We keep hearing from spraying contractors who work small paddies and terraces where a tractor can't go. They want a six-rotor crop-spraying drone that two people can carry to the field edge. It should take 10 litres, stay up 9 minutes from a full tank, and spray at up to 5 bar in a swath of at least 4 m from 2 m above the crop. It rides in a small van between jobs, so packed up by hand, without tools, it has to go into a space 1,050 by 900 mm and 600 mm high. Keep it under 18 kg with packs in and the tank empty.

Our dealers already stock and charge 22.2 V, 16 Ah packs, 190 x 77 x 65 mm and 1.9 kg each, with QS9 plugs. Build a 44.4 V machine round those, and let people swap them without tools. Filling has to work with a funnel while the packs stay in. Each arm must stand 120 N of lift, and the whole thing a level 2 g landing with a full tank. It flies in its own spray mist. The satellite antenna will get knocked, so allow 50 N there. A broken propeller blade must be a field repair with hand tools.

We'd sell about 300 a year at a middle price: cost matters, but a cheap one that drops into a paddy is no use. We're a small metal and plastics shop. We can't lay up carbon, and there's money for only a handful of simple moulds.

The designer's answer:

**What has to fly, and for how long**

I budget 14.5 kg with packs and an empty tank. The pieces as sized add up to about 15.8 kg, so I work with 25.8 kg at take-off: 253 N, or 42 N a rotor in hover.

A 570 mm propeller sweeps 0.255 m². Lifting 42 N through it takes about 350 W ideally, and some 500 W at the shaft at a figure of merit of 0.7. With motor losses and the pump, the craft draws about 3.6 kW. Two packs in series hold 44.4 V x 16 Ah = 710 Wh. Using 80 percent of that gives 9.5 minutes.

**Getting 1.84 m into the van**

The rotors stand 635 mm from the centre and from each other, which leaves 65 mm between tips. The motors alone span 1,270 mm, so fixed arms are out. Arms that fold down lose too: the motor mount ends 389 mm beyond the hinge, and the arm is only 360 mm above the ground.

The arms therefore fold sideways by 105 degrees, about hinges 285 mm out. Each motor then lies 425 mm from the centre, near its neighbour's line. The blades fold back along the arm. The packed craft measures about 930 x 820 mm and stands 505 mm high to the top of the antenna.

**A fold that locks itself**

A clamp screw would need a tool and could be forgotten. Instead a bought spring plunger rides up a ramp as the arm swings out, and drops into its seat when the arm is straight.

At 120 N the fold carries 120 x 0.35 = 42 N m. The top of the 30 mm butt faces takes it as a push, and the pivot and lock pin take it as a pull: 42 / 0.015 = 2.8 kN between them. With contact at mid-face the lock pin gets about 1.7 kN, or 88 MPa in shear. It has 0.18 mm of play each way, in seat and body together, on a 37 mm lever, so the motor can move 1.7 mm. Disc springs on the pivot give about 1.2 N m of friction, which holds a folded arm against 3.4 N at the motor. Stator, magnets and speed controller alone pull 3.1 N at 1 g, so hard braking in the van can swing the arm out; a strap fastened by hand must be added.

**Arm roots between two plates**

The arms are 25 x 1.5 mm aluminium tube. The worst place is the mouth of the root socket, 460 mm inboard of the rotor: 55 N m on 614 mm³ is 90 MPa, against about 275 MPa yield for 6061-T6.

Each socket is screwed between two 2 mm plates, 38 mm apart at their middles. At its screws the moment is 59 N m, which becomes 1.6 kN in the plane of each plate. A single 4 mm plate of the same mass would see about 550 MPa over the socket's 40 mm width.

Screws in milled slots locate both tubes. Four fits with 0.05 mm of play each way at 12.5 mm radius hold the rotor upright within about 0.9 degrees.

**Rotors without gears**

The motor turns the propeller directly. Hover at about 4,000 rpm needs 1.2 N m; the motor gives 1.7 N m continuously and 3.7 N m at peak. At 180 rpm/V it would run to 7,990 rpm unloaded, so 6,200 rpm under load is within reach. I estimate 98 N at full throttle, 2.3 times the hover lift.

Two 698 bearings carry the shaft. The lift pulls a clip against the lower one, and passes through a spacer and the upper outer ring to a lip in the motor base. The static rating of such a bearing is about 0.9 kN, against 120 N.

**Blades that fold and still hold**

Each blade turns on a 12 mm steel bush, clamped by an M4 screw between yoke and strap. At 6,200 rpm it pulls an estimated 1,790 N. In an eye 9.3 mm tall that would be 20 MPa on average, with a peak of perhaps 70 MPa at the hole, against about 100 MPa for moist glass-filled nylon. A blade that can be flung at someone needs a margin of 2, not 1.4, so the eye is 16.3 mm tall: 12 MPa on average, a peak of perhaps 42 MPa and a margin of 2.4. That holds only if the pull spreads from the 5 mm root over the whole height, so the eye must still hold twice the pull, 3.6 kN, on a bench. Full packs could drive the rotors past 6,200 rpm, so the speed controllers are set to hold them to it. Yoke and strap are 7075.

**Tank below, packs between**

Packs on the roof would displace the electronics and put 3.8 kg above the arms. They lie on the tank instead, and slide out at the tail with 5 mm to spare under the hose tee. The filler leans 30 degrees forward, so its 42 mm mouth starts 13 mm ahead of the frame and takes a funnel.

The struts that land the craft also carry tank and packs, through hangers and a bent tray that ties both sides together. A 2 g landing puts 126 N on each leg. With a 20 degree lean that bends the 16 mm strut to 58 MPa at its socket. A post over each socket leads part of the moment to the upper plate.

**Spray line**

The sump feeds a flow meter, a diaphragm pump rated 5 l/min with a bypass valve set for 5 bar at the tips, and four nozzles 328 and 655 mm either side of the middle. Their size 015 tips pass about 0.76 l/min each at 5 bar, 3 l/min in all; the pump's bypass returns the rest. A full tank lasts 3.3 minutes at that rate.

**Current, leads and compass**

Hover draws 81 A through sockets rated 160 A. Full throttle needs about 245 A from full packs, which the flight controller must limit to 10 s. Leads run inside the arms, with a loose coil beyond the fold. The bushes there have an 18.5 mm bore, so an XT60 plug, 17.6 mm across its corners, passes through.

The compass sits 110 mm above the upper plate. The two halves of the link between the packs cross, so that their fields oppose each other there.

**Spending on few moulds**

Without carbon, plates are laser-cut aluminium, tubes are sawn, and knuckles and sockets are milled. Only four pieces get moulds: two blades at 1,800 a year each, the rotationally moulded tank and the vacuum-formed canopy. Tank fixings are bought bosses with inserts, spin-welded in, so the tank's mould stays plain. Filler and outlet are turned from the same HDPE, so that they weld to it.

**Build and service**

Tank fittings, pump and tray come first, then the legs. The lower plate follows with its arm stubs, then the power board, side panels and upper plate. Each arm's plug goes in through its stub and is seated through the 130 mm hatch before the arm is pinned. Electronics, canopy, propellers and packs come last.

To swap packs, open two straps and pull two plugs. To change a blade, undo the hub's four screws; the new one must match its partner's weight.

**Check against the brief**

- 10 litres: an estimated 10.1 to the brim, with almost no air space; to be tested on moulded tanks.
- 9 minutes: 9.5 calculated; to be tested.
- Under 18 kg: met, about 15.8 kg, or 7.9 kg for each of two people.
- Folded space: met at rest, 930 x 820 x 505 mm in 1,050 x 900 x 600, without tools; the strap for the drive isn't in the model yet.
- 120 N an arm: the sections worked out hold; a whole arm is to be tested.
- 5 bar: met at the pump; hoses and valves take a little off before the tips, so the bypass valve of each finished craft is turned up until a gauge at an outer tip shows 5 bar. The loss is still to be measured; it may be 1 bar at most, as the bypass valve ends at 6 bar, which is also the nozzles' rating. The fans span 7 m from 2 m up on paper; an even 4 m swath is to be tested in the downwash.
- 2 g landing: struts hold, at 58 MPa against about 500 in 7075-T6. The lower plate isn't shown to: alone it would take 126 N x 0.118 m = 15 N m, about 530 MPa over a socket's 42 mm, against 275. What posts and tray take off it must be worked out, and the plate thickened if that is too little; the plates at the leg sockets and the tank's welded bosses are to be tested. A hard landing on one skid is not covered.
- 50 N at the antenna: the mast holds on average, with about 200 MPa at its pin hole, against about 500 in 7075; the hole's edge may see twice that, so the mast, its foot and the plate below are to be tested.
- Pack swap, funnel filling and blade change: met, by hand, through a mouth clear of frame and packs, and with one 2.5 mm key. Whether a rotor stays in balance with its new blade is to be tested.
- Spray mist: gasket and grommets shed it, but the bay isn't sealed and mustn't be hosed. People will hose it all the same, so the power board is lacquered after soldering, with its contacts masked, and the deck's electronics are bought in watertight cases, with a breathing membrane for the barometer. The motors draw the mist in, so sealed bearings and lacquered windings must still be specified. To be tested.
- Price: not costed.

Three other weak spots remain. Full, the craft is about 0.8 kg over the 25 kg at which many flight rules tighten; contractors have yet to be asked whether they can fly it so. If the main fuse opens, every rotor stops, so it is there only for a short. Each arm has its own 80 A fuse on the power board, so that a shorted speed controller stops one rotor, not six; that this fuse opens before the main one is to be tested, and so is landing on five. Blade bending at full throttle needs a spin test.

The lower plate at the leg sockets, the arm fuses, the blade eyes, the speed cap, the protected electronics and the pressure at the tips all hold up the craft's release until they have been tested.

design.py (build123d, millimetres) builds the pieces and their assembly, and ends with product, the parts list, where each made piece names the folder of its shop programs. Its other words: bodies: what moves as one, the first standing still; joins: how the copies of a body hold; joints: a tree, each at 0 in the pose drawn; stops: copies that meet at the end of a range; cables: drawn only; order: each copy with the way it comes from, and how far; show: about six seconds of the product at work; carries: the load of its use; yearly: how many are made in a year; spec: the ratings, loads, sizes and flows of such a product; drives: what moves each axis; tools: tool points with their payload; balances: it walks, flies, swims or balances. Part 1 of 3:

FILE: design.py
"""Six-rotor crop sprayer for 10 litres, with arms that fold sideways and folding propellers. The tail is at +x."""
import functools
import math

from build123d import *


# Layout
ROTOR_R, FOLD_R, ARM_Z = 635, 285, 360
ARMS = (30, 90, 150, 210, 270, 330)  # rotors turn clockwise on the first, third and fifth
SIDES = (0, 60, 120, 180, 240, 300)
PROP_ANGLES = (113, 179, 28, 40, 167, 48)
SPRAY_ARMS = (0, 1, 4, 5)
CLEAR = {3: 3.4, 4: 4.5}  # clearance holes
PITCH = {2.5: 0.45, 3: 0.5, 4: 0.7, 5: 0.8, 6: 1, 8: 1, 10: 1}  # M8 and M10 are the fine threads
LEAD_IN, FINE_LEAD, CUTTER_R = 0.5, 0.3, 4.2  # inside corners are round, for an 8 mm cutter

SHEET, BAY = 2, 36
BODY_FLAT, BODY_CORNER = 162, 175
FLOOR_Z, ROOF_Z = ARM_Z - BAY / 2, ARM_Z + BAY / 2
BELLY_Z, TOP_Z = FLOOR_Z - SHEET, ROOF_Z + SHEET
HATCH_D = 130
EDGE_BREAK = 0.3  # on both sides of the plates' rims and of the hatch
ROOT_L, ROOT_W, ROOT_EDGE, ROOT_GRIP, ROOT_WAY_D = 50, 40, 1.5, 46, 21
ROOT_SCREWS = [(x, y) for x in (-44, -21) for y in (-15, 15)]
ROOT_PEG_X, ROOT_PEG_ROOM, ROOT_TAP = -32.5, 7, 10  # the stub's locating screw, and the hole for its head in the upper plate
PANEL_AT, PANEL_L, TAB_X, TAB_W, TAB_PLAY = 157, 134, 40, 16, 0.3
WINDOW = (28, 10)
CLINCH_D, GROMMET_D = 4.2, 14  # holes for M3 press nuts and standoffs, and for split grommets, through which a lead's plug or lug goes first
STANDOFF_L = 12

# Canopy, by the distances of its long and short facets from the centre, inside
CANOPY_FOOT, CANOPY_TOP, CANOPY_H, CANOPY_T, CANOPY_R = (155, 160), (112, 113), 50, 1.7, 3
RECESS_FOOT, RECESS_TOP, RECESS_FLARE = (111, 30), (99, 33), 20  # back wall and its half width
CANOPY_RIM, CANOPY_RIM_T, CANOPY_SCREW_R, CANOPY_EAR, TRIM_R = 5, 1.9, 168, 5, 5.5  # the rim thins less in forming
SEAL_T, SEAL_SQUEEZE, SEAL_EAR_W = 2, 0.6, 12  # foam under the rim
CANOPY_Z = TOP_Z + SEAL_T - SEAL_SQUEEZE

# Arms
TUBE_D, TUBE_WALL, GLUE_GAP, CLAMP_GAP = 25, 1.5, 0.2, 0.1
SLEEVE, SLEEVE_R, SLEEVE_L, WAY_D = 30, 12, 36, 20.5
HEAD_L = 14
KNUCKLE_L = HEAD_L + SLEEVE_L
PEG_D, PEG_IN = 2.5, 18  # locating screws, and their distance from the bore's floor
PEG_PLAY, PEG_FLOAT = 0.1, 1  # their play across and along the tube's slots: the four of an arm hold its rotor upright within a degree
LINER_T, LINER_BORE, LINER_FLARE, LINER_PLAY = 1, 18.5, 0.5, 0.2  # bushes that keep the leads off the knuckles' edges, and let an XT60 plug through
EAR_Y, EAR_T = 25, 19.8
CLAMP_Y, CLAMP_IN, SLIT, SAW_D, SAW_Y, SAW_IN = 20.5, (6, 19), 1.5, 40, 31, 17
PIVOT_Y, PIVOT_D, PIVOT_R, FORK_GAP, FOLD = 22, 6, 6.5, 20, 105
FORK_Z = (FORK_GAP - EAR_T) / 2  # the tongue lies on the fork's lower ear
HEEL = (3, 8)  # the tongue's stop face, along the sleeve from the pivot
RELIEF_D, RELIEF_AT = 8.8, (2, 11.6)  # beside ears, tongue and lug
PIN_HEAD_D, PIN_HEAD_H, PIN_GROOVE_D, PIN_TAIL, CLIP_T = 9, 6.5, 5, 1.5, 0.7
DISC_D, DISC_STACK = 12.5, 2.5  # disc springs draw the tongue onto that ear: 1.2 N m of friction keep a folded arm in place
PIVOT_WASHER = (6.4, 18, 1.6)  # ISO 7093: it seats the discs, and forked pliers press on its rim while the clip goes in
LOCK_X, LUG_Y, LUG_X, LUG_GAP = -8, 24, (-15, 11), 0.2
LOCK_D, LOCK_NECK, KNOB_D, KNOB_L = 8, 9, 12, 10  # an indexing plunger: its spring holds the pin in the inner knuckle until the knob is pulled
DOG_D, DOG_IN, DOG_PLAY, LOCK_STROKE = 5, 4.5, 0.08, 5
DOG_SEAT_D = 5.2  # the pin of any arm springs home in it
RAMP_RUN, RAMP_RISE = 4, 3.5  # the pin rides up this ramp as the arm swings straight
STUB_R = BODY_CORNER - ROOT_GRIP
STUB_L = FOLD_R - HEAD_L - LINER_T - STUB_R

# Motor mount, about the rotor's axis
POD_X, POD_W, POD_R = (-37, 39), 41, 4
ROOM_X, ROOM_W, ROOM_R, ROOM_TOP = (-33.5, 36.5), 34, 8.5, 10
COVER_SCREWS = [(x, y) for x in (-32.5, 35.5) for y in (-17, 17)]
DRAINS, DRAIN_D = [(-28, 0), (33, 0)], 3  # what runs down through the motor leaves by the cover
PHASE_X, PHASE_D, COVER_TAP = 25, 9, 8
TUBE_R = FOLD_R + HEAD_L + LINER_T
TUBE_L = ROTOR_R + POD_X[0] - TUBE_R
ESC, ESC_X, ESC_FOOT = (66, 31, 15), sum(ROOM_X) / 2, 2
NOZZLE_X, STEM_W, STEM_R, STEM_L, STEM_FLANGE, STEM_FLANGE_L, STEM_SCREW_Y = 20, 18, 6, 26, 4.5, 35, 13
STEM_BORE, STEM_BORE_L, STEM_PORT, STEM_THREAD, STEM_TAP, PORT_TAP = 5, 20, 10, 10, 8, 6.5
VALVE_DROP, TIP_DROP = 11, 28

# Motor 6215, from the top of its mount
MOTOR_D, MOTOR_RIM, MOTOR_H, MOTOR_FLAT_D = 70, 28, 30.5, 28
BASE_D, BASE_T, BASE_HUB_D, BASE_HUB_H, BOSS_D, BOSS_H, SPIGOT_D, SPIGOT_H, LIP_D = 68, 2, 38, 6, 24, 22.5, 22, 2, 16.5
MOTOR_PCD, SEAT_DEPTH = 30, SPIGOT_H + 0.1
VENT_D, VENT_R, VENT_ANGLES = 9, 27, (65, 90, 115)  # air comes in on both sides of the mount
FAN_SLOTS, FAN_D, FAN_R, FAN_Z = 10, 16, 37.5, (22.3, 25.3)  # and is flung out through slots under the bell's closed top
SHAFT_D, BEARING_D, BEARING_W, RING_D, SPACER_L = 8, 19, 6, 11.5, 11  # bearings 698
JOURNAL_D = SHAFT_D - 0.01  # g6: the shaft slides through both inner rings by hand, and the preload spring can move the upper one
BEARING_Z = (-SPIGOT_H, -SPIGOT_H + BEARING_W + SPACER_L)
STATOR_D, STACK, SLOTS, POLES, AIR_GAP = 61, 15, 24, 28, 0.4
SKIRT_Z, RING_SEAT_D, RING_Z, BELL_ROOM_D, BELL_ROOF = 3, 68, (5, 22), 64, 25.5
PRELOAD_D, PRELOAD_L = 11, 2  # pressed down, the rotor lands on its upper bearing after 0.5, with 1.5 left over the windings
PILOT_D, PILOT_H, SHAFT_GROOVE_D, SHAFT_END, PRESS = 10, 3, 6, -4.5, 0.03

# Propeller
PROP_R, PROP_PITCH = 285, 223
BLADE_X, HUB_END_R, HUB_SCREW_Y, YOKE_T, STRAP_T = 20, 9, 9, 4, 3
HUB_BOSS, HUB_BOSS_R = (17.4, 26), 3
EYE_R, EYE_STEP, BLADE_T, ROOT_T, BLADE_ROOT_L, BLADE_FOLD = 11, 0.2, 16.3, 5, 14, 91.7  # the eye is a tall ring on a wide bush, sized for twice the blade's 1790 N at 6200 rpm
GATE_X, GATE_DRAFT = -10.4, 1  # a flat behind the eye sinks the gate's vestige inside the rim, clear of the yoke
BUSH_D, BUSH_BORE, BLADE_HOLE, STRAP_HOLE, WASHER_D, WASHER_T, WAVE_GAP = 12, 4.1, 12.2, 4.2, 18, 0.5, 0.7  # each blade turns on a clamped bush
HUB_GAP = WAVE_GAP + BLADE_T + 2 * WASHER_T
BLADE_Z = YOKE_T + WAVE_GAP + WASHER_T + BLADE_T / 2
BLADE_EDGE = 0.8  # the edges are blunt enough to fill in the mould
# radius, trailing edge, leading edge, thickness, share of the full pitch angle, rise
BLADE_ROWS = [(33, -10.5, 10.5, 4.8, 0, 0), (41, -12, 11.5, 4.8, 0.15, 0), (54, -18, 14.5, 4.8, 0.5, 0), (70, -23, 17, 4.5, 0.82, 0), (90, -25, 18, 4.2, 1, 0.5),
              (120, -24, 17.5, 3.8, 1, 1), (160, -21, 16, 3.2, 1, 1.5), (205, -17, 13, 2.7, 1, 2), (242, -14, 9.5, 2.2, 1, 2.5), (267, -11.5, 6, 1.8, 1, 3), (279, -10, 2.5, 1.6, 1, 3), (PROP_R, -8, -1.5, 1.4, 1, 3)]

# Landing gear
LEG_X, LEG_LEAN, SKID_Y, SKID_L, FOAM_D, PLUG_T = 57, 20, 252, 444, 29, 3
LEG_D, LEG_WALL, BARREL, BARREL_R, BOLT_HOLE = 16, 1.5, 22, 7, 4.3
SKID_Z = FOAM_D / 2
LEG_REACH = (BELLY_Z - SKID_Z) / math.cos(math.radians(LEG_LEAN))
LEG_TOP_Y = SKID_Y - LEG_REACH * math.sin(math.radians(LEG_LEAN))
STRUT_END, STRUT_GRIP, STRUT_BOLT = 12, 28, 14  # from the skid's axis and from the plate; a bolt from each end
STRUT_L = round(LEG_REACH - 2 * STRUT_END, 1)
SOCKET_W, SOCKET_R, SOCKET_T, SOCKET_SCREW_X = 42, 10, 9, 15.5
POST_D, POST_PILOT = 16, (7, 1.5)  # a post over each socket leads a landing's moment into both plates
RAIL_AT, RAIL_D, RAIL_TAP, LUG_T, LUG_END = 273, 10, 12, 12, 8
RAIL_L = 2 * LEG_X - BARREL
RAIL_Y, RAIL_Z = SKID_Y - RAIL_AT * math.sin(math.radians(LEG_LEAN)), SKID_Z + RAIL_AT * math.cos(math.radians(LEG_LEAN))
FOAM_L, FOAM_WALL = SKID_L / 2 - LEG_X - BARREL / 2, (FOAM_D - LEG_D + 1) / 2  # the foam is stretched onto the skid

# Tank
TANK_TOP, TANK_FLOOR, TANK_WALL, TANK_CORNER, TANK_EDGE = 251, 121, 3, 22, 11
TANK_SIDE = [(-138, TANK_TOP), (-180, 214), (-180, 176), (-112, 160), (-90, TANK_FLOOR), (124, TANK_FLOOR), (140, 182), (140, TANK_TOP)]
TANK_Y, TANK_FLOOR_Y, TANK_KNEE = 140, 123, 190
SUMP_X, SUMP_Z, SUMP_TOP, SUMP_FOOT = -27, 62, (98, 208), (92, 178)
BEAD_L, BEAD_R, BEAD_DEPTH, BEAD_Y = 170, 20, 6, 55  # beads that stiffen the top
HANG_Y = 116
HANG_BOSS, PUMP_BOSS, WELD_T = (26, 17), (20, 14), 2  # flange and hole
HANG_INSERT, PUMP_INSERT, INSERT_FLOOR = (14, 9, 12, 13), (10, 7, 10, 9), 1.5  # collar, waist, anchor and length
HANG_HOLE, HANG_WASHER_T = 8, 1.6  # wide enough for the scatter of a moulded tank
HANG_POINTS = [(x, y) for y in (-HANG_Y, HANG_Y) for x in (-LEG_X, LEG_X)]
FILLER_AT, FILLER_LEAN = (-165, 40, 252), 30  # the neck leans out from under the frame, so that a funnel stands in it
FILLER = Pos(FILLER_AT) * Rot(0, -FILLER_LEAN, 0)
FILLER_HOLE, FILLER_BORE, FILLER_THREAD, FILLER_PITCH = 48, 42, 52, 2
DOME_D, DOME_EDGE, DOME_FLOOR, DOME_FALL = 76, 7, 182, 13  # its floor falls toward the tank
NECK_FLANGE, NECK_T, NECK_RELIEF, NECK_H, STRAINER_D, STRAINER_T = 60, 3, 44, 56, 45, 1.2
CAP_D, CAP_H, CAP_T, CAP_THREAD_L, CAP_VENT, GASKET_T, GASKET_SQUEEZE = 60, 18, 3, 9, 6, 2, 0.4
OUTLET_HOLE, OUTLET_D, OUTLET_H, OUTLET_BORE, OUTLET_PORT, OUTLET_THREAD, OUTLET_TAP = 16, 32, 18, 11, 9, 10, 11
OUTLET_FLAT = 13.5  # the fitting's O-ring seals on it
PUMP_AT, PUMP_HEAD, PUMP_D, PUMP_L, PUMP_PORT, PUMP_FOOT_T = (64, -130, 94), (46, 30), 44, 120, (12, 31), 3
PUMP_SCREWS = [(PUMP_AT[0] + x, PUMP_AT[1] + y) for x in (-27, 27) for y in (40, 100)]
METER_L = 46

# Batteries and electronics
TRAY_Z = TANK_TOP + WELD_T
TRAY_TOP = TRAY_Z + SHEET
PACK, PACK_Y, STRAP_W, WEB_T = (190, 77, 65), 53, 50, 1.2
TRAY_END, TRAY_EAR, TRAY_WINDOW_L, PAD_T = 3, 22, 70, 2
GUIDE_H, GUIDE_R, GUIDE_CORNER, GUIDE_PLAY, GUIDE_L = 12, 2, 4, 3, (60, 80, 48)  # flanges between, outside and ahead of the packs
GUIDE_PAD = (46, 7, 2)  # foam on each flange keeps the packs off the metal
QS9_Y, QS9, QS9_SCREW, QS9_DROP, QS9_GRIP = 108, (40, 19), 25, 10, 24  # battery sockets of that standard
CUP_X, TERMINAL, LUG_SHEET, LUG_BARREL, LUG_REACH = 10, (12, 10), 1.2, 7.5, (8, 22)
FUSE, FUSE_X, FUSE_EAR, FUSE_EAR_T = (24, 56, 18), -96, 16, 4.5
ARM_FUSE, ARM_FUSES = (12, 6, 5), [(x, y) for x in (-20, 0, 20) for y in (-7, 7)]  # one for each arm, in the middle of the power board
SENSOR, SENSOR_Y, SENSOR_WINDOW = (26, 12, 20), 42, 8
LINK_HOLE, LINK_BEND = (-53, 74), 19  # where each half of the link between the packs rises to the fuse, and the radius of its bends
CROSS_X, CROSS_Z, CROSS_PITCH = -28, TOP_Z + 1, 7  # the two halves cross in the hatch, one above the other
BOARD_FLAT, BOARD_CORNER, BOARD_T = 56, 60, 2
BOARD_Z = BELLY_Z + STANDOFF_L
BOARD_SCREWS = [(x, y) for x in (-26, 26) for y in (-45, 45)]
XT60, XT30, JST, GRIP = (17, 15.6, 8.2), (14, 10.2, 5.2), (4.5, 6, 6), 0.04  # sockets of those standards, and how tightly their plugs sit
XT60_PITCH, XT60_PIN, XT30_PITCH, XT30_PIN = 7.2, 2.7, 5, 1.9
XT60_R, XT30_R, JST_R, SUPPLY_Y, SUPPLY_HOLE = 43, 47, 38, 29, 6
DECK, DECK_SCREWS, DECK_SLOT, DECK_SLOT_X = (132, 104), [(x, y) for x in (-60, 60) for y in (-46, 46)], (16, 68), 46
DECK_Z = ROOF_Z + STANDOFF_L
PILOT_BOX, POWER_BOX, RADIO_BOX, BOX_Y = (54, 44, 15), (40, 26, 12), (40, 22, 10), 38
MAST_X, MAST_D, MAST_L, MAST_GRIP = 130, 6, 90, 20
FOOT_D, FOOT_T, FOOT_NECK, FOOT_H = 25, 3, (13, 9.5), 36
MAST_SCREWS, MAST_PIN = [(0, -9.5), (0, 9.5)], (2, 10)  # two screws at foot and puck, and a pin at each end of the mast, keep the compass heading forward
SEAT_D, SEAT_T, SEAT_HUB_D, SEAT_GRIP, PUCK_D, PUCK_H, PUCK_TAP = 30, 2, 10, 6, 50, 15, 5.5
MAST_Z = TOP_Z + FOOT_H - MAST_GRIP
SEAT_TOP = MAST_Z + MAST_L + 2 * SEAT_T
ANTENNA_HOLE, PUMP_HOLE, PUMP_LEADS = (140, -22), (44, -104), 3.6  # and the pitch of the four leads in the pump's grommet
TEE_D, TEE_RUN, TEE_HOLE = 13, 21, 10
TIE_R, TIE_AT, TIE_W, TIE_T, HOSE_D = (228, 545), 146, 3.6, 1, 6  # cable ties on a stub and its tube, and up the near rear strut
HOSE_DROP, LEAD_DROP = (TUBE_D + HOSE_D + 1) / 2, (LEG_D + HOSE_D + 1) / 2
COIL_X, COIL_R, COIL_PITCH, COIL_TURNS = 66, 7.5, 50, 3  # the leads' slack for the fold
TEES = [(104, 0, 0), (104, 114, -90), (104, -114, 90)]  # place, and the way of the branch: behind and beside the packs, which slide out 5 under the first

UP, DOWN = (Align.CENTER, Align.CENTER, Align.MIN), (Align.CENTER, Align.CENTER, Align.MAX)


def polar(r, angle, across=0):
    """The point r out along that angle, and across it to the left."""
    c, s = math.cos(math.radians(angle)), math.sin(math.radians(angle))
    return (r * c - across * s, r * s + across * c)


def hexagon(flat, corner, corners=ARMS):
    """The twelve points of a hexagon with its corners cut."""
    half = 2 * (flat - corner * math.cos(math.radians(30)))
    return [polar(corner, a, s * half) for a in corners for s in (-1, 1)]


def half_section(points):
    """A turned piece's section from (radius, z) points."""
    with BuildSketch(Plane.XZ, mode=Mode.PRIVATE) as section:
        Polygon(*points, align=None)
    return section.sketch


def turned(points):
    with BuildPart() as piece:
        revolve(half_section(points), Axis.Z)
    return piece.part


def drill_point(d):
    return d / 2 * math.tan(math.radians(20))


def bore(d, depth, at, way, lead=0.0, point=False):
    """The room of a hole that enters at a point along a way, with its lead-in and the drill's point."""
    r = d / 2
    mouth = [(r + lead, 0), (r, lead)] if lead else [(r, 0)]
    return Plane(at, z_dir=way).location * turned([(0, 0), *mouth, (r, depth), (0, depth + drill_point(d) * point)])


def core_depth(d, depth):
    return depth + 2 * PITCH[d]


def tapped(d, depth, at, way):
    """The room of a blind tapped hole, with the core hole under its thread."""
    core, deep = d - PITCH[d], core_depth(d, depth)
    return Plane(at, z_dir=way).location * turned([(0, 0), (d / 2, 0), (d / 2, depth), (core / 2, depth), (core / 2, deep), (0, deep + drill_point(core))])


def tube(d, wall, length):
    with BuildPart() as piece:
        with BuildSketch():
            Circle(d / 2)
            Circle(d / 2 - wall, mode=Mode.SUBTRACT)
        extrude(amount=length)
    return piece.part


# Centre frame

ROOT_HOLES = [polar(BODY_CORNER + x, a, y) for a in ARMS for x, y in ROOT_SCREWS]
LEG_HOLES, POST_HOLES = ([(s * x, y) for y in (-LEG_TOP_Y, LEG_TOP_Y) for s in (-1, 1)] for x in (LEG_X + SOCKET_SCREW_X, LEG_X - SOCKET_SCREW_X))
QS9_PLACES = [(0, s * QS9_Y) for s in (-1, 1)]
QS9_HOLES = [(x + s * QS9_SCREW, y) for x, y in QS9_PLACES for s in (-1, 1)]
LINK_HOLES = [(LINK_HOLE[0], s * LINK_HOLE[1]) for s in (1, -1)]  # each across the craft from its battery socket
MAST_HOLES = [(MAST_X + x, y) for x, y in MAST_SCREWS]
FUSE_HOLES = [(FUSE_X + s * FUSE_EAR, 0) for s in (-1, 1)]
TEE_HOLES = [(x + u, y + v) for x, y, a in TEES for u, v in (polar(TEE_HOLE, a, s * TEE_HOLE) for s in (-1, 1))]
CANOPY_HOLES = [polar(CANOPY_SCREW_R, a) for a in ARMS]
ROOT_PEGS = [polar(BODY_CORNER + ROOT_PEG_X, a) for a in ARMS]


def plate_blank():
    with BuildSketch(mode=Mode.PRIVATE) as blank:
        Polygon(*hexagon(BODY_FLAT, BODY_CORNER), align=None)
        fillet(blank.vertices(), 5)
        with Locations(*[Location(polar(PANEL_AT + SHEET / 2, a, s * TAB_X), a) for a in SIDES for s in (-1, 1)]):
            Rectangle(SHEET + TAB_PLAY, TAB_W + 2 * TAB_PLAY, mode=Mode.SUBTRACT)
        with Locations(*ROOT_HOLES):
            Circle(CLEAR[4] / 2, mode=Mode.SUBTRACT)
    return blank.sketch


def make_lower_plate():
    with BuildPart() as plate:
        with BuildSketch():
            add(plate_blank())
            for holes, d in ((LEG_HOLES, CLEAR[4]), (POST_HOLES, POST_PILOT[0]), (QS9_HOLES, CLEAR[3]), (BOARD_SCREWS + TEE_HOLES, CLINCH_D), ([PUMP_HOLE], GROMMET_D)):
                with Locations(*holes):
                    Circle(d / 2, mode=Mode.SUBTRACT)
            with Locations(*QS9_PLACES):
                RectangleRounded(QS9[0] + 0.6, QS9[1] + 0.6, 1, mode=Mode.SUBTRACT)
        extrude(amount=SHEET)
    return plate.part


def make_upper_plate():
    with BuildPart() as plate:
        with BuildSketch():
            add(plate_blank())
            for holes, d in (([(0, 0)], HATCH_D), (CANOPY_HOLES, CLEAR[3]), (ROOT_PEGS, ROOT_PEG_ROOM), (DECK_SCREWS + FUSE_HOLES + MAST_HOLES, CLINCH_D), (POST_HOLES, CLEAR[4]), ([ANTENNA_HOLE, *LINK_HOLES], GROMMET_D)):
                with Locations(*holes):
                    Circle(d / 2, mode=Mode.SUBTRACT)
        extrude(amount=SHEET)
    return plate.part


def make_side_panel():
    with BuildPart() as panel:
        with BuildSketch():
            Rectangle(PANEL_L, BAY - TAB_PLAY)
            with GridLocations(2 * TAB_X, 0, 2, 1):
                Rectangle(TAB_W, BAY + 2 * SHEET - 2 * TAB_PLAY)
            RectangleRounded(WINDOW[0] + 0.3, WINDOW[1] + 0.3, 2, mode=Mode.SUBTRACT)
        extrude(amount=SHEET)
    return panel.part


def make_root_socket():
    """The arm lies along x, and leaves at x = 0."""
    with BuildPart() as socket:
        with BuildSketch(Plane.YZ):
            RectangleRounded(ROOT_W, BAY, ROOT_EDGE)
            Circle(ROOT_WAY_D / 2, mode=Mode.SUBTRACT)
        extrude(amount=-ROOT_L)
        add(bore(TUBE_D + GLUE_GAP, ROOT_GRIP, (0, 0, 0), (-1, 0, 0), LEAD_IN), mode=Mode.SUBTRACT)
        add([tapped(4, ROOT_TAP, (x, y, s * BAY / 2), (0, 0, -s)) for x, y in ROOT_SCREWS for s in (-1, 1)], mode=Mode.SUBTRACT)
        add([bore(3, BAY / 2, (x, 0, BAY / 2), (0, 0, -1)) for x in (ROOT_PEG_X, CANOPY_SCREW_R - BODY_CORNER)], mode=Mode.SUBTRACT)
    return socket.part


def canopy_form(skin=0, radius=CANOPY_R):
    """The room under the canopy, or its outside with a skin that thick: twelve facets, and a recess at the tail for the mast."""
    flare = math.tan(math.radians(RECESS_FLARE))

    def wall(foot, top, z, way=1, slant=0):
        slope = (top - foot) / CANOPY_H
        return foot + slope * z + way * skin * math.hypot(1, slope, slant)

    with BuildPart() as form:
        for z in (0, CANOPY_H + skin):
            with BuildSketch(Plane.XY.offset(z)):
                Polygon(*hexagon(*[wall(foot, top, z) for foot, top in zip(CANOPY_FOOT, CANOPY_TOP)]), align=None)
        loft(ruled=True)
        for z in (-1, CANOPY_H + skin + 1):
            back = wall(RECESS_FOOT[0], RECESS_TOP[0], z)
            flank = wall(*[half - x * flare for x, half in (RECESS_FOOT, RECESS_TOP)], z, -1, flare)
            with BuildSketch(Plane.XY.offset(z)):
                Polygon(*[(x, s * (flank + x * flare)) for x, s in ((back, -1), (BODY_CORNER, -1), (BODY_CORNER, 1), (back, 1))], align=None)
        loft(ruled=True, mode=Mode.SUBTRACT)
        if radius:
            nooks = [e for e in form.edges() if 1 < e.center().Z < CANOPY_H - 1 and 0 < e.center().X < CANOPY_TOP[0] and abs(e.center().Y) < 2 * RECESS_FOOT[1]]
            fillet(nooks, 2 * radius - skin)
            fillet([e for e in form.edges() if e.center().Z > CANOPY_H - 1 or e.center().Z > 1 and math.hypot(e.center().X, e.center().Y) > CANOPY_TOP[0] + 10], radius + skin)
    return form.part


def canopy_foot():
    return canopy_form(0, 0).faces().sort_by(Axis.Z)[0]


def canopy_outline():
    """The trim line: a narrow rim, and an ear for a screw over each arm."""
    foot = canopy_foot()
    with BuildSketch(mode=Mode.PRIVATE) as outline:
        add(Face(foot.outer_wire().offset_2d(CANOPY_RIM)))
        with PolarLocations(CANOPY_SCREW_R, len(ARMS), ARMS[0]):
            Circle(CANOPY_EAR)
        roots = [v for v in outline.vertices() if min(math.dist((v.X, v.Y), at) for at in CANOPY_HOLES) < CANOPY_EAR + 0.01 and math.hypot(v.X, v.Y) < CANOPY_SCREW_R - 1]
        fillet(roots + [v for v in outline.vertices() if 0 < v.X < MAST_X and abs(v.Y) < RECESS_FOOT[1]], TRIM_R)
    return outline.sketch


def make_canopy():
    with BuildPart() as canopy:
        add(canopy_form(CANOPY_T))
        extrude(canopy_outline(), CANOPY_RIM_T, dir=(0, 0, 1))
        add(canopy_form(), mode=Mode.SUBTRACT)
        with Locations(*CANOPY_HOLES):
            Cylinder(CLEAR[3] / 2, 2 * CANOPY_T, align=UP, mode=Mode.SUBTRACT)
    return canopy.part


def make_canopy_gasket():
    """It lies under the canopy's rim and ears, and covers the side panels' slots."""
    back, flare = RECESS_FOOT[0], math.tan(math.radians(RECESS_FLARE))
    flank = RECESS_FOOT[1] - back * flare - CANOPY_RIM * math.hypot(1, flare)
    with BuildPart() as gasket:
        with BuildSketch():
            Polygon(*hexagon(*[wall + CANOPY_RIM for wall in CANOPY_FOOT]), align=None)
            Polygon(*[(x, s * (flank + x * flare)) for x, s in ((back + CANOPY_RIM, -1), (BODY_CORNER, -1), (BODY_CORNER, 1), (back + CANOPY_RIM, 1))], align=None, mode=Mode.SUBTRACT)
            with PolarLocations(CANOPY_SCREW_R, len(ARMS), ARMS[0]):
                Rectangle(2 * CANOPY_EAR, SEAL_EAR_W)
                Circle(CLEAR[3] / 2, mode=Mode.SUBTRACT)
            add(canopy_foot(), mode=Mode.SUBTRACT)
        extrude(amount=SEAL_T, dir=(0, 0, 1))
    return gasket.part


def make_deck():
    with BuildPart() as deck:
        with BuildSketch():
            RectangleRounded(*DECK, 6)
            with GridLocations(2 * DECK_SLOT_X, 0, 2, 1):
                RectangleRounded(*DECK_SLOT, 5, mode=Mode.SUBTRACT)
            with Locations(*DECK_SCREWS):
                Circle(CLEAR[3] / 2, mode=Mode.SUBTRACT)
        extrude(amount=SHEET)
    return deck.part


BOARD_OUTLINE = hexagon(BOARD_FLAT, BOARD_CORNER, SIDES)


def make_power_board():
    with BuildPart() as board:
        with BuildSketch():
            Polygon(*BOARD_OUTLINE, align=None)
            for holes, d in ((BOARD_SCREWS, 3.2), ([polar(XT60_R, a, s * XT60_PITCH / 2) for a in ARMS for s in (-1, 1)], XT60_PIN),
                             ([polar(XT30_R, a, s * XT30_PITCH / 2) for a in (0, 180) for s in (-1, 1)], XT30_PIN), ([(0, -SUPPLY_Y), (0, SUPPLY_Y)], SUPPLY_HOLE)):
                with Locations(*holes):
                    Circle(d / 2, mode=Mode.SUBTRACT)
        extrude(amount=BOARD_T)
    return board.part


FOOT_PROFILE = [(FOOT_D / 2, 0), (FOOT_D / 2, FOOT_T), (FOOT_NECK[0] / 2, FOOT_T), (FOOT_NECK[1] / 2, FOOT_H)]
SEAT_PROFILE = [(SEAT_D / 2, 0), (SEAT_D / 2, SEAT_T), (SEAT_HUB_D / 2, SEAT_T), (SEAT_HUB_D / 2, 2 * SEAT_T + SEAT_GRIP)]
MAST_PINS = (MAST_GRIP / 2, MAST_L - SEAT_GRIP / 2)  # up the mast
FOOT_PIN, SEAT_PIN = FOOT_H - MAST_GRIP / 2, 2 * SEAT_T + SEAT_GRIP / 2


def pin_hole(z):
    return bore(MAST_PIN[0], 2 * MAST_PIN[1], (MAST_PIN[1], 0, z), (-1, 0, 0))


def make_mast_foot():
    with BuildPart() as foot:
        revolve(half_section([(0, 0), *FOOT_PROFILE, (0, FOOT_H)]), Axis.Z)
        add(bore(MAST_D + GLUE_GAP, MAST_GRIP, (0, 0, FOOT_H), (0, 0, -1), point=True), mode=Mode.SUBTRACT)
        add([pin_hole(FOOT_PIN), *[bore(CLEAR[3], FOOT_T, (*at, 0), (0, 0, 1)) for at in MAST_SCREWS]], mode=Mode.SUBTRACT)
    return foot.part


def make_mast():
    with BuildPart() as mast:
        Cylinder(MAST_D / 2, MAST_L, align=UP)
        add([pin_hole(z) for z in MAST_PINS], mode=Mode.SUBTRACT)
    return mast.part


def make_antenna_seat():
    """Drawn with its face down."""
    with BuildPart() as seat:
        revolve(half_section([(0, 0), *SEAT_PROFILE, (0, SEAT_PROFILE[-1][1])]), Axis.Z)
        add(bore(MAST_D + GLUE_GAP, SEAT_GRIP, (0, 0, SEAT_PROFILE[-1][1]), (0, 0, -1), point=True), mode=Mode.SUBTRACT)
        add([pin_hole(SEAT_PIN), *[bore(CLEAR[3], SEAT_T, (*at, 0), (0, 0, 1)) for at in MAST_SCREWS]], mode=Mode.SUBTRACT)
    return seat.part


# Arms: x runs outward, and the fold lies at x = 0 of both knuckles

STUB_PEGS = ((ROOT_GRIP + ROOT_PEG_X, 3 + PEG_PLAY), (STUB_L + LINER_T - PEG_IN, PEG_D + PEG_PLAY))  # place and width
TUBE_PEGS = ((PEG_IN - LINER_T, PEG_D + PEG_PLAY), (TUBE_L - PEG_IN, PEG_D + PEG_PLAY))


def arm_tube(length, pegs):
    with BuildPart() as piece:
        with BuildSketch(Plane.YZ):
            Circle(TUBE_D / 2)
            Circle(TUBE_D / 2 - TUBE_WALL, mode=Mode.SUBTRACT)
        extrude(amount=length)
        with BuildSketch():
            for x, width in pegs:
                with Locations((x, 0)):
                    SlotCenterToCenter(PEG_FLOAT, width)
        extrude(amount=TUBE_D, mode=Mode.SUBTRACT)
    return piece.part


def make_arm_stub():
    return arm_tube(STUB_L, STUB_PEGS)


def make_arm_tube():
    return arm_tube(TUBE_L, TUBE_PEGS)


LINER_L, LINER_R, LINER_RIM = HEAD_L - LEAD_IN, (WAY_D - LINER_PLAY) / 2, (TUBE_D - LINER_PLAY) / 2


def make_lead_bush():
    """Its rim is shut in between the tube and the knuckle; its flared mouth lies at the fold."""
    return turned([(LINER_BORE / 2, -LINER_T), (LINER_RIM, -LINER_T), (LINER_RIM, 0), (LINER_R, 0), (LINER_R, LINER_L), (LINER_BORE / 2 + LINER_FLARE, LINER_L), (LINER_BORE / 2, LINER_L - LINER_FLARE)])


def sleeve_section(x, ear=0):
    """The section of a tube's sleeve, with the clamp's ear on that side."""
    with BuildSketch(Plane.YZ.offset(x), mode=Mode.PRIVATE) as section:
        RectangleRounded(SLEEVE, SLEEVE, SLEEVE_R)
        if ear:
            with Locations((ear * EAR_Y / 2, 0)):
                Rectangle(EAR_Y, EAR_T)
            fillet([v for v in section.vertices() if abs(abs(v.Y) - EAR_T / 2) < 0.01 and abs(v.X) < SLEEVE / 2], CUTTER_R)
    return section.sketch


def clamp_cuts(mouth, way, ear):
    """The bore, slit, screw holes and locating hole of a clamp whose mouth lies at that x, and whose bore runs that way."""
    with BuildPart() as slit:
        with BuildSketch():
            with Locations((mouth, ear * SAW_Y)):
                SlotCenterToCenter(2 * SAW_IN, SAW_D)
        extrude(amount=SLIT / 2, both=True)
    screws = [(mouth + way * x, ear * CLAMP_Y, 0) for x in CLAMP_IN]
    return [bore(TUBE_D + CLAMP_GAP, SLEEVE_L, (mouth, 0, 0), (way, 0, 0), LEAD_IN), bore(WAY_D, KNUCKLE_L, (mouth, 0, 0), (way, 0, 0)), slit.part,
            *[bore(CLEAR[3], SLEEVE, at, (0, 0, 1)) for at in screws], *[bore(3, SLEEVE, at, (0, 0, -1)) for at in screws],
            bore(PEG_D, SLEEVE, (mouth + way * (SLEEVE_L - PEG_IN), 0, 0), (0, 0, 1))]


def fork_plan():
    with BuildSketch(mode=Mode.PRIVATE) as plan:
        Polygon((-HEAD_L, -SLEEVE / 2), (-RAMP_RUN, -SLEEVE / 2), (0, RAMP_RISE - SLEEVE / 2), (0, PIVOT_Y + PIVOT_R), (-HEAD_L, PIVOT_Y + PIVOT_R), align=None)
        fillet(plan.vertices().group_by(Axis.Y)[-1].sort_by(Axis.X)[0], 5)
        with Locations((0, PIVOT_Y)):
            Circle(PIVOT_R)
        with Locations(RELIEF_AT):
            Circle(RELIEF_D / 2, mode=Mode.SUBTRACT)
    return plan.sketch


def make_inner_knuckle():
    with BuildPart() as knuckle:
        extrude(fork_plan(), SLEEVE / 2, both=True)
        extrude(sleeve_section(-KNUCKLE_L), SLEEVE_L)
        with Locations((0, SLEEVE, FORK_Z)):
            Box(KNUCKLE_L, SLEEVE, FORK_GAP, mode=Mode.SUBTRACT)
        add([bore(TUBE_D + GLUE_GAP, SLEEVE_L, (-KNUCKLE_L, 0, 0), (1, 0, 0), LEAD_IN), bore(WAY_D, KNUCKLE_L, (-KNUCKLE_L, 0, 0), (1, 0, 0)),
             bore(PIVOT_D, SLEEVE, (0, PIVOT_Y, SLEEVE / 2), (0, 0, -1)), bore(PIN_HEAD_D, SLEEVE / 2, (0, PIVOT_Y, SLEEVE / 2), (0, 0, -1), FINE_LEAD), bore(PEG_D, SLEEVE, (-HEAD_L - PEG_IN, 0, 0), (0, 0, 1)),
             bore(DOG_SEAT_D, SLEEVE / 2, (LOCK_X, -SLEEVE / 2, 0), (0, 1, 0), LEAD_IN)], mode=Mode.SUBTRACT)
    return knuckle.part


def tongue_plan():
    """Tongue and lock lug. The tongue's heel lands on the inner knuckle's side when the arm is folded."""
    heel = [polar(PIVOT_Y - SLEEVE / 2, 270 - FOLD, -along) for along in HEEL]
    with BuildSketch(mode=Mode.PRIVATE) as plan:
        Polygon(*[(x, PIVOT_Y + y) for x, y in heel[::-1]], polar(PIVOT_R, 180, -PIVOT_Y), (0, PIVOT_Y), (0, -SLEEVE / 2), (HEAD_L, -SLEEVE / 2), (HEAD_L, EAR_Y), (LUG_X[1], EAR_Y), (0, PIVOT_Y + heel[1][1]), align=None)
        with Locations((0, PIVOT_Y)):
            Circle(PIVOT_R)
        Polygon((LUG_X[0], -LUG_Y), (0, -LUG_Y), (LUG_X[1], -SLEEVE / 2), (0, -SLEEVE / 2), (0, -SLEEVE / 2 - LUG_GAP), (LUG_X[0], -SLEEVE / 2 - LUG_GAP), align=None)
        fillet([v for v in plan.vertices() if abs(v.X - LUG_X[1]) < 0.01], CUTTER_R)
    return plan.sketch


def make_outer_knuckle():
    with BuildPart() as knuckle:
        Box(HEAD_L, SLEEVE, SLEEVE, align=(Align.MIN, Align.CENTER, Align.CENTER))
        extrude(tongue_plan(), EAR_T / 2, both=True)
        extrude(sleeve_section(HEAD_L, 1), SLEEVE_L)
        with Locations(*[(-RELIEF_AT[0], s * RELIEF_AT[1]) for s in (-1, 1)]):
            Cylinder(RELIEF_D / 2, SLEEVE, mode=Mode.SUBTRACT)
        add([*clamp_cuts(KNUCKLE_L, -1, 1), bore(PIVOT_D, EAR_T, (0, PIVOT_Y, EAR_T / 2), (0, 0, -1), FINE_LEAD),
             bore(LOCK_D, LUG_Y - SLEEVE / 2, (LOCK_X, -LUG_Y, 0), (0, 1, 0))], mode=Mode.SUBTRACT)
    return knuckle.part


PIN_R, PIN_HEAD_R = PIVOT_D / 2 - 0.02, PIN_HEAD_D / 2 - 0.02
DISC_SEAT = (EAR_T + SLEEVE) / 2
PIN_GRIP = DISC_SEAT + DISC_STACK + PIVOT_WASHER[2]
PIN_GROOVE, PIN_L = (PIN_GRIP - 0.05, PIN_GRIP + CLIP_T), PIN_GRIP + CLIP_T + PIN_TAIL


def make_pivot_pin():
    """Its head runs in the fork's upper ear and bears on the tongue at z = 0; the shank points up."""
    return turned([(0, -PIN_HEAD_H), (PIN_HEAD_R, -PIN_HEAD_H), (PIN_HEAD_R, 0), (PIN_R, 0), (PIN_R, PIN_GROOVE[0]), (PIN_GROOVE_D / 2, PIN_GROOVE[0]),
                   (PIN_GROOVE_D / 2, PIN_GROOVE[1]), (PIN_R, PIN_GROOVE[1]), (PIN_R, PIN_L - LEAD_IN), (PIN_R - LEAD_IN, PIN_L), (0, PIN_L)])


MOTOR_SCREWS = [polar(MOTOR_PCD / 2, a) for a in (45, 135, 225, 315)]
STEM_SCREWS = [(NOZZLE_X, s * STEM_SCREW_Y) for s in (-1, 1)]
POD_MOUTH = POD_X[0] - SLEEVE_L


def pod_plan():
    with BuildSketch(mode=Mode.PRIVATE) as plan:
        with Locations((sum(POD_X) / 2, 0)):
            Rectangle(POD_X[1] - POD_X[0], POD_W)
        fillet(plan.vertices().group_by(Axis.X)[-1], POD_R)
    return plan.sketch


def ear_run_out():
    """The clamp's ear runs out onto the box."""
    with BuildSketch(mode=Mode.PRIVATE) as plan:
        with Locations((POD_X[0], -POD_W / 2)):
            Rectangle(CUTTER_R, CUTTER_R, align=(Align.MIN, Align.MAX))
        with Locations((POD_X[0] + CUTTER_R, -POD_W / 2 - CUTTER_R)):
            Circle(CUTTER_R, mode=Mode.SUBTRACT)
    return plan.sketch


def room_plan():
    with BuildSketch(Plane.XY.offset(ROOM_TOP), mode=Mode.PRIVATE) as plan:
        with Locations((sum(ROOM_X) / 2, 0)):
            RectangleRounded(ROOM_X[1] - ROOM_X[0], ROOM_W, ROOM_R)
    return plan.sketch


def make_motor_mount():
    with BuildPart() as mount:
        extrude(pod_plan(), SLEEVE / 2, both=True)
        extrude(sleeve_section(POD_MOUTH, -1), SLEEVE_L)
        extrude(ear_run_out(), EAR_T / 2, both=True)
        extrude(room_plan(), -SLEEVE, mode=Mode.SUBTRACT)
        top, down = SLEEVE / 2, (0, 0, -1)
        add([*clamp_cuts(POD_MOUTH, 1, -1), bore(SPIGOT_D, SEAT_DEPTH, (0, 0, top), down, FINE_LEAD), bore(LIP_D, top, (0, 0, top), down), bore(PHASE_D, top, (PHASE_X, 0, top), down),
             *[bore(CLEAR[4], top, (*at, top), down) for at in MOTOR_SCREWS], *[tapped(3, COVER_TAP, (*at, -top), (0, 0, 1)) for at in COVER_SCREWS]], mode=Mode.SUBTRACT)
    return mount.part


def make_mount_cover():
    with BuildPart() as cover:
        with BuildSketch():
            add(pod_plan())
            for holes, d in ((COVER_SCREWS, CLEAR[3]), (STEM_SCREWS, CLINCH_D), (DRAINS, DRAIN_D)):
                with Locations(*holes):
                    Circle(d / 2, mode=Mode.SUBTRACT)
        extrude(amount=SHEET)
    return cover.part


def stem_plans():
    """Flange and shank."""
    with BuildSketch(mode=Mode.PRIVATE) as flange:
        RectangleRounded(STEM_W, STEM_FLANGE_L, STEM_R)
        with GridLocations(0, 2 * STEM_SCREW_Y, 1, 2):
            Circle(CLEAR[3] / 2, mode=Mode.SUBTRACT)
    with BuildSketch(mode=Mode.PRIVATE) as shank:
        RectangleRounded(STEM_W, STEM_W, STEM_R)
    return flange.sketch, shank.sketch


def make_nozzle_stem():
    """It hangs from z = 0; the liquid enters on the inboard side."""
    flange, shank = stem_plans()
    with BuildPart() as stem:
        extrude(flange, -STEM_FLANGE)
        extrude(shank, -STEM_L)
        add([tapped(STEM_THREAD, STEM_TAP, (0, 0, -STEM_L), (0, 0, 1)), bore(STEM_BORE, STEM_BORE_L, (0, 0, -STEM_L), (0, 0, 1), point=True),
             tapped(5, PORT_TAP, (-STEM_W / 2, 0, -STEM_PORT), (1, 0, 0))], mode=Mode.SUBTRACT)
    return stem.part


# Motor and propeller

VENTS = [(PHASE_X, 0), *[polar(VENT_R, s * a) for s in (1, -1) for a in VENT_ANGLES]]  # the first is for the leads
BEARING_TOP, BEARING_SEAT_R = BEARING_Z[1] + BEARING_W, (BEARING_D - 0.01) / 2  # M7 for the outer rings
SPIGOT_R, BOSS_R, PILOT_R, SPACER_D = SPIGOT_D / 2 - 0.02, BOSS_D / 2 - 0.02, PILOT_D / 2 - 0.02, BEARING_D - 0.1
SHAFT_GROOVE = (-SPIGOT_H - CLIP_T - 0.05, -SPIGOT_H)


def make_motor_base():
    with BuildPart() as base:
        revolve(half_section([(BEARING_SEAT_R, FINE_LEAD - SPIGOT_H), (BEARING_SEAT_R + FINE_LEAD, -SPIGOT_H), (SPIGOT_R, -SPIGOT_H), (SPIGOT_R, 0), (BASE_D / 2, 0), (BASE_D / 2, BASE_T), (BASE_HUB_D / 2, BASE_T),
                              (BASE_HUB_D / 2, BASE_HUB_H), (BOSS_R, BASE_HUB_H), (BOSS_R, BOSS_H - LEAD_IN), (BOSS_R - LEAD_IN, BOSS_H), (LIP_D / 2, BOSS_H), (LIP_D / 2, BEARING_TOP), (BEARING_SEAT_R, BEARING_TOP)]), Axis.Z)
        with Locations(*VENTS):
            Cylinder(VENT_D / 2, BASE_T, align=UP, mode=Mode.SUBTRACT)
        with Locations(*MOTOR_SCREWS):
            Cylinder(2, BASE_HUB_H, align=UP, mode=Mode.SUBTRACT)
    return base.part


def make_bearing_spacer():
    return tube(SPACER_D, (SPACER_D - LIP_D) / 2, SPACER_L)


ROTOR_SPACER_BORE, ROTOR_SPACER_L = SHAFT_D + 0.1, BELL_ROOF - BEARING_TOP - PRELOAD_L


def make_rotor_spacer():
    return tube(PRELOAD_D, (PRELOAD_D - ROTOR_SPACER_BORE) / 2, ROTOR_SPACER_L)


def make_motor_shaft():
    r, seat = JOURNAL_D / 2, (SHAFT_D + PRESS) / 2
    return turned([(0, SHAFT_END), (r - LEAD_IN, SHAFT_END), (r, SHAFT_END + LEAD_IN), (r, SHAFT_GROOVE[0]), (SHAFT_GROOVE_D / 2, SHAFT_GROOVE[0]), (SHAFT_GROOVE_D / 2, SHAFT_GROOVE[1]), (r, SHAFT_GROOVE[1]),
                   (r, BELL_ROOF), (seat, BELL_ROOF), (seat, MOTOR_H), (PILOT_R, MOTOR_H), (PILOT_R, MOTOR_H + PILOT_H), (0, MOTOR_H + PILOT_H)])


HUB_SCREWS = [(0, s * HUB_SCREW_Y) for s in (-1, 1)]
BLADE_PIVOTS = [(s * BLADE_X, 0) for s in (1, -1)]
BELL_OUTSIDE = [(MOTOR_FLAT_D / 2, MOTOR_H), (MOTOR_D / 2 - 1, MOTOR_RIM), (MOTOR_D / 2, MOTOR_RIM - 1), (MOTOR_D / 2, SKIRT_Z)]
BELL_INSIDE = [(RING_SEAT_D / 2 + FINE_LEAD, SKIRT_Z), (RING_SEAT_D / 2, SKIRT_Z + FINE_LEAD), (RING_SEAT_D / 2, RING_Z[1]), (BELL_ROOM_D / 2, RING_Z[1]), (BELL_ROOM_D / 2, BELL_ROOF), (SHAFT_D / 2, BELL_ROOF)]


def make_motor_bell():
    with BuildPart() as bell:
        revolve(half_section([(SHAFT_D / 2, MOTOR_H), *BELL_OUTSIDE, *BELL_INSIDE]), Axis.Z)
        with Locations(*[(*at, BELL_ROOF) for at in HUB_SCREWS]):
            Cylinder(1.5, MOTOR_H, align=UP, mode=Mode.SUBTRACT)
        with BuildSketch(Plane.XY.offset(FAN_Z[0])):
            with PolarLocations(FAN_R, FAN_SLOTS):
                Circle(FAN_D / 2)
        extrude(amount=FAN_Z[1] - FAN_Z[0], mode=Mode.SUBTRACT)
    return bell.part


def hub_plan():
    run, rise = HUB_BOSS[0] / 2 - BLADE_X, HUB_BOSS[1] / 2
    tip_x, tip_y = polar(HUB_END_R, math.degrees(math.atan2(rise, run) - math.acos(HUB_END_R / math.hypot(run, rise))))  # where the flank runs into the round end
    with BuildSketch(mode=Mode.PRIVATE) as plan:
        SlotCenterToCenter(2 * BLADE_X, 2 * HUB_END_R)
        Polygon(*[(s * x, s * y) for s in (1, -1) for x, y in ((BLADE_X + tip_x, -tip_y), (BLADE_X + tip_x, tip_y), (HUB_BOSS[0] / 2, HUB_BOSS[1] / 2), (-HUB_BOSS[0] / 2, HUB_BOSS[1] / 2))], align=None)
        Circle(PILOT_D / 2, mode=Mode.SUBTRACT)
        with Locations(*HUB_SCREWS):
            Circle(CLEAR[3] / 2, mode=Mode.SUBTRACT)
    return plan.sketch


def make_hub_yoke():
    with BuildPart() as yoke:
        extrude(hub_plan(), YOKE_T + HUB_GAP)
        with BuildSketch(Plane.XY.offset(YOKE_T)):
            Rectangle(4 * BLADE_X, 2 * BLADE_X)
            RectangleRounded(*HUB_BOSS, HUB_BOSS_R, mode=Mode.SUBTRACT)
        extrude(amount=HUB_GAP, mode=Mode.SUBTRACT)
        with Locations(*BLADE_PIVOTS):
            Cylinder(2, YOKE_T, align=UP, mode=Mode.SUBTRACT)
    return yoke.part


def make_hub_strap():
    with BuildPart() as strap:
        extrude(hub_plan(), STRAP_T)
        with Locations(*BLADE_PIVOTS):
            Cylinder(STRAP_HOLE / 2, STRAP_T, align=UP, mode=Mode.SUBTRACT)
    return strap.part


def make_blade_bush():
    return tube(BUSH_D, (BUSH_D - BUSH_BORE) / 2, HUB_GAP)


def blade_slope(radius, share):
    return share * PROP_PITCH / (2 * math.pi * radius)


def aerofoil(radius, trail, lead, thick, share, rise):
    """A section of the blade, cambered and fuller toward the leading edge."""
    points = []
    for angle in range(-90, 270, 15):
        c, s = polar(1, angle)
        y = (lead + trail) / 2 + (lead - trail) / 2 * c
        half = (thick - BLADE_EDGE) / 2 * s * (1 + 0.3 * share * c) + BLADE_EDGE / 2 * math.tanh(6 * s)
        points.append((y, rise + y * blade_slope(radius, share) + half + 0.03 * share * (lead - trail) * s * s))
    with BuildSketch(Plane.YZ.offset(radius - BLADE_X), mode=Mode.PRIVATE) as section:
        with BuildLine():
            Spline(*points, periodic=True)
        make_face()
    return section.sketch

@functools.cache
def make_left_blade():
    """For a rotor that turns anticlockwise; its pivot is the origin."""
    with BuildPart() as blade:
        with BuildSketch():
            Circle(EYE_R)
            Rectangle(BLADE_ROOT_L, 2 * EYE_R, align=(Align.MIN, Align.CENTER))
        extrude(amount=ROOT_T / 2, both=True, taper=1)
        with BuildSketch():
            Circle(EYE_R - EYE_STEP)
        extrude(amount=BLADE_T / 2, both=True, taper=1)
        with BuildSketch(Plane.XZ):
            run, rise = polar(BLADE_T, 90 - GATE_DRAFT)
            Polygon((GATE_X, 0), (GATE_X + run, rise), (-2 * EYE_R, rise), (-2 * EYE_R, -rise), (GATE_X + run, -rise), align=None)
        extrude(amount=EYE_R, both=True, mode=Mode.SUBTRACT)
        loft([aerofoil(*row) for row in BLADE_ROWS])
        Cylinder(BLADE_HOLE / 2, BLADE_T, mode=Mode.SUBTRACT)
    return blade.part


def make_right_blade():
    with BuildPart() as blade:
        add(make_left_blade())
        mirror(about=Plane.XZ, mode=Mode.REPLACE)
    return blade.part


# Landing gear: z runs up the strut, and y toward the middle of the craft

LEG_BORE = LEG_D + 0.15
STRUT_HOLES = (STRUT_BOLT, RAIL_AT - STRUT_END, STRUT_L - STRUT_BOLT)
UPRIGHT = (0, *polar(1, 90 + LEG_LEAN))  # straight up, as a strut sees it
ALONG_STRUT = (0, *polar(1, 90 - LEG_LEAN))
SOCKET_FLOOR = STRUT_END + STRUT_L - LEG_REACH


def make_strut():
    with BuildPart() as strut:
        add(tube(LEG_D, LEG_WALL, STRUT_L))
        with Locations(*[(0, 0, z) for z in STRUT_HOLES]):
            Cylinder(BOLT_HOLE / 2, BARREL, rotation=(0, 90, 0), mode=Mode.SUBTRACT)
    return strut.part


def make_skid():
    with BuildPart() as skid:
        with BuildSketch(Plane.YZ):
            Circle(LEG_D / 2)
            Circle(LEG_D / 2 - LEG_WALL, mode=Mode.SUBTRACT)
        extrude(amount=SKID_L / 2, both=True)
        with GridLocations(2 * LEG_X, 0, 2, 1):
            Cylinder(BOLT_HOLE / 2, BARREL, rotation=(90, 0, 0), mode=Mode.SUBTRACT)
    return skid.part


def make_skid_sleeve():
    return tube(FOAM_D, FOAM_WALL, FOAM_L)


def make_skid_tee():
    top = STRUT_END + STRUT_GRIP
    with BuildPart() as tee:
        with BuildSketch(Plane.YZ):
            Circle(BARREL / 2)
            Rectangle(BARREL, STRUT_END, align=(Align.CENTER, Align.MIN))
            Circle(LEG_BORE / 2, mode=Mode.SUBTRACT)
        extrude(amount=BARREL / 2, both=True)
        with BuildSketch(Plane.XY.offset(STRUT_END)):
            RectangleRounded(BARREL, BARREL, BARREL_R)
        extrude(amount=STRUT_GRIP)
        add([bore(LEG_BORE, STRUT_GRIP, (0, 0, top), (0, 0, -1), LEAD_IN), bore(BOLT_HOLE, BARREL, (-BARREL / 2, 0, STRUT_END + STRUT_BOLT), (1, 0, 0)),
             bore(BOLT_HOLE, BARREL, (0, -BARREL / 2, 0), (0, 1, 0))], mode=Mode.SUBTRACT)
    return tee.part


def make_leg_socket():
    """Its slanted face bears on the lower plate, at the origin."""
    mouth = SOCKET_FLOOR - STRUT_GRIP
    with BuildPart() as socket:
        with BuildSketch(Plane.XY.offset(-SOCKET_T)):
            RectangleRounded(SOCKET_W, BARREL, SOCKET_R)
        extrude(amount=2 * SOCKET_T)
        split(bisect_by=Plane((0, 0, 0), z_dir=UPRIGHT), keep=Keep.BOTTOM)
        with BuildSketch(Plane.XY.offset(mouth)):
            RectangleRounded(BARREL, BARREL, BARREL_R)
        extrude(amount=-SOCKET_T - mouth)
        add([bore(LEG_BORE, STRUT_GRIP, (0, 0, mouth), (0, 0, 1), LEAD_IN), bore(BOLT_HOLE, BARREL, (-BARREL / 2, 0, SOCKET_FLOOR - STRUT_BOLT), (1, 0, 0)),
             *[bore(4, SOCKET_T + 2, (s * SOCKET_SCREW_X, 0, 0), -Vector(UPRIGHT)) for s in (-1, 1)]], mode=Mode.SUBTRACT)
    return socket.part


POST_PILOT_R = POST_PILOT[0] / 2 - 0.1


def make_leg_post():
    """It stands between the plates, with its pilot in the lower one."""
    return turned([(CLEAR[4] / 2, -POST_PILOT[1]), (POST_PILOT_R - FINE_LEAD, -POST_PILOT[1]), (POST_PILOT_R, FINE_LEAD - POST_PILOT[1]), (POST_PILOT_R, 0), (POST_D / 2, 0), (POST_D / 2, BAY), (CLEAR[4] / 2, BAY)])


LUG_Z = TRAY_TOP - RAIL_Z


def hanger_side():
    reach, half = RAIL_Y - HANG_Y, BARREL / 2
    with BuildSketch(Plane.YZ, mode=Mode.PRIVATE) as side:
        Rectangle(BARREL, BARREL, rotation=-LEG_LEAN)
        foot = polar(half, 270 - LEG_LEAN)
        toe = foot[0] + (foot[1] - LUG_Z) / math.tan(math.radians(LEG_LEAN))
        Polygon(foot, (toe, LUG_Z), (reach + LUG_END, LUG_Z), (reach + LUG_END, LUG_Z + LUG_T), (0, LUG_Z + LUG_T), align=None)
        fillet([v for v in side.vertices() if 0 < v.X < BARREL and abs(v.Y - LUG_Z - LUG_T) < 0.01], CUTTER_R)
        Circle(BOLT_HOLE / 2, mode=Mode.SUBTRACT)
    return side.sketch


def make_hanger():
    """It stands upright on the rail's axis; its lug reaches over the tank."""
    reach, half = RAIL_Y - HANG_Y, BARREL / 2
    with BuildPart() as hanger:
        extrude(hanger_side(), half, both=True)
        add([bore(LEG_BORE, 2 * BARREL, Vector(ALONG_STRUT) * half, -Vector(ALONG_STRUT), LEAD_IN), bore(HANG_HOLE, LUG_T, (0, reach, LUG_Z), (0, 0, 1))], mode=Mode.SUBTRACT)
    return hanger.part


def make_rail():
    with BuildPart() as rail:
        Cylinder(RAIL_D / 2, RAIL_L)
        add([tapped(4, RAIL_TAP, (0, 0, s * RAIL_L / 2), (0, 0, -s)) for s in (-1, 1)], mode=Mode.SUBTRACT)
    return rail.part


# Tank, drawn in place

@functools.cache
def tank_form(inset=0):
    """The tank's outside, or the room inside a wall of that thickness."""
    lean = (TANK_Y - TANK_FLOOR_Y) / (TANK_KNEE - TANK_FLOOR)
    with BuildPart() as form:
        with BuildSketch(Plane.XZ) as side:
            Polygon(*TANK_SIDE, align=None)
            fillet([v for v in side.vertices() if TANK_FLOOR < v.Y < TANK_TOP], TANK_CORNER + 4)
            offset(amount=-inset) if inset else None
        extrude(amount=2 * TANK_Y, both=True)
        with BuildSketch(Plane.YZ) as end:
            half = [(TANK_Y - lean * TANK_KNEE, 0), (TANK_Y, TANK_KNEE), (TANK_Y, 2 * TANK_TOP)]
            Polygon(*half, *[(-y, z) for y, z in half[::-1]], align=None)
            fillet(end.vertices().group_by(Axis.Y)[1], 4 * TANK_CORNER)
            offset(amount=-inset) if inset else None
        extrude(amount=2 * TANK_Y, both=True, mode=Mode.INTERSECT)
        fillet([e for e in form.edges() if e.bounding_box().size.Z > 0.01], TANK_CORNER - inset)
        faces = form.faces().sort_by(Axis.Z)
        fillet(faces[0].edges() + faces[-1].edges(), TANK_EDGE - inset)
        slopes = [(top - foot) / 2 / (TANK_FLOOR - SUMP_Z) for top, foot in zip(SUMP_TOP, SUMP_FOOT)]
        with BuildPart(mode=Mode.PRIVATE) as sump:
            for z in (SUMP_Z + inset, TANK_FLOOR + 2 * TANK_WALL):
                with BuildSketch(Plane.XY.offset(z)):
                    with Locations((SUMP_X, 0)):
                        Rectangle(*[foot + 2 * k * (z - SUMP_Z) - 2 * inset * math.hypot(1, k) for foot, k in zip(SUMP_FOOT, slopes)])
            loft(ruled=True)
            fillet([e for e in sump.edges() if e.center().Z < TANK_FLOOR], TANK_EDGE + 3 - inset)
        add(sump.part)
        fillet([e for e in form.edges(Select.NEW) if abs(e.center().Z - TANK_FLOOR - inset) < 0.01], 3 + inset)
        with BuildPart(mode=Mode.PRIVATE) as dome:
            with Locations(FILLER_AT):
                Cylinder(DOME_D / 2 - inset, TANK_TOP)
            split(bisect_by=Plane(FILLER).offset(-inset), keep=Keep.BOTTOM)
            split(bisect_by=Plane(Pos(*FILLER_AT[:2], DOME_FLOOR) * Rot(0, DOME_FALL, 0)).offset(inset), keep=Keep.TOP)
            fillet(dome.edges().filter_by(GeomType.ELLIPSE), DOME_EDGE - inset)
        add(dome.part)
        fillet(form.edges(Select.NEW), 2 + inset)
        with BuildPart(mode=Mode.PRIVATE) as bead:
            Cylinder(BEAD_R + inset, BEAD_L, rotation=(0, 90, 0))
            with GridLocations(BEAD_L, 0, 2, 1):
                Sphere(BEAD_R + inset, rotation=(0, 90, 0))
        add([Pos(0, y, TANK_TOP + BEAD_R - BEAD_DEPTH) * bead.part for y in (-BEAD_Y, BEAD_Y)], mode=Mode.SUBTRACT)
        fillet(form.edges(Select.NEW), TANK_EDGE - inset)
    return form.part


TANK_HOLES = [(HANG_BOSS[1], HANG_POINTS, TANK_TOP), (PUMP_BOSS[1], PUMP_SCREWS, TANK_FLOOR), (OUTLET_HOLE, [(SUMP_X, 0)], SUMP_Z)]


def make_tank():
    with BuildPart() as tank:
        add(tank_form())
        add(tank_form(TANK_WALL), mode=Mode.SUBTRACT)
        with Locations(FILLER):
            Cylinder(FILLER_HOLE / 2, 4 * TANK_WALL, mode=Mode.SUBTRACT)
        for d, points, z in TANK_HOLES:
            with Locations(*[(*at, z) for at in points]):
                Cylinder(d / 2, 4 * TANK_WALL, mode=Mode.SUBTRACT)
    return tank.part


NECK_R, NECK_CORE_R = FILLER_HOLE / 2 - 0.1, FILLER_THREAD / 2 - FILLER_PITCH * 0.75
CAP = FILLER * Pos(0, 0, NECK_H + GASKET_T - GASKET_SQUEEZE + CAP_T - CAP_H)
CAP_ROOM, CAP_ROOM_D = CAP_H - CAP_T, FILLER_THREAD + 0.6
OUTLET_R, OUTLET_DEPTH = OUTLET_HOLE / 2 - 0.1, TANK_WALL + OUTLET_PORT + OUTLET_THREAD / 2
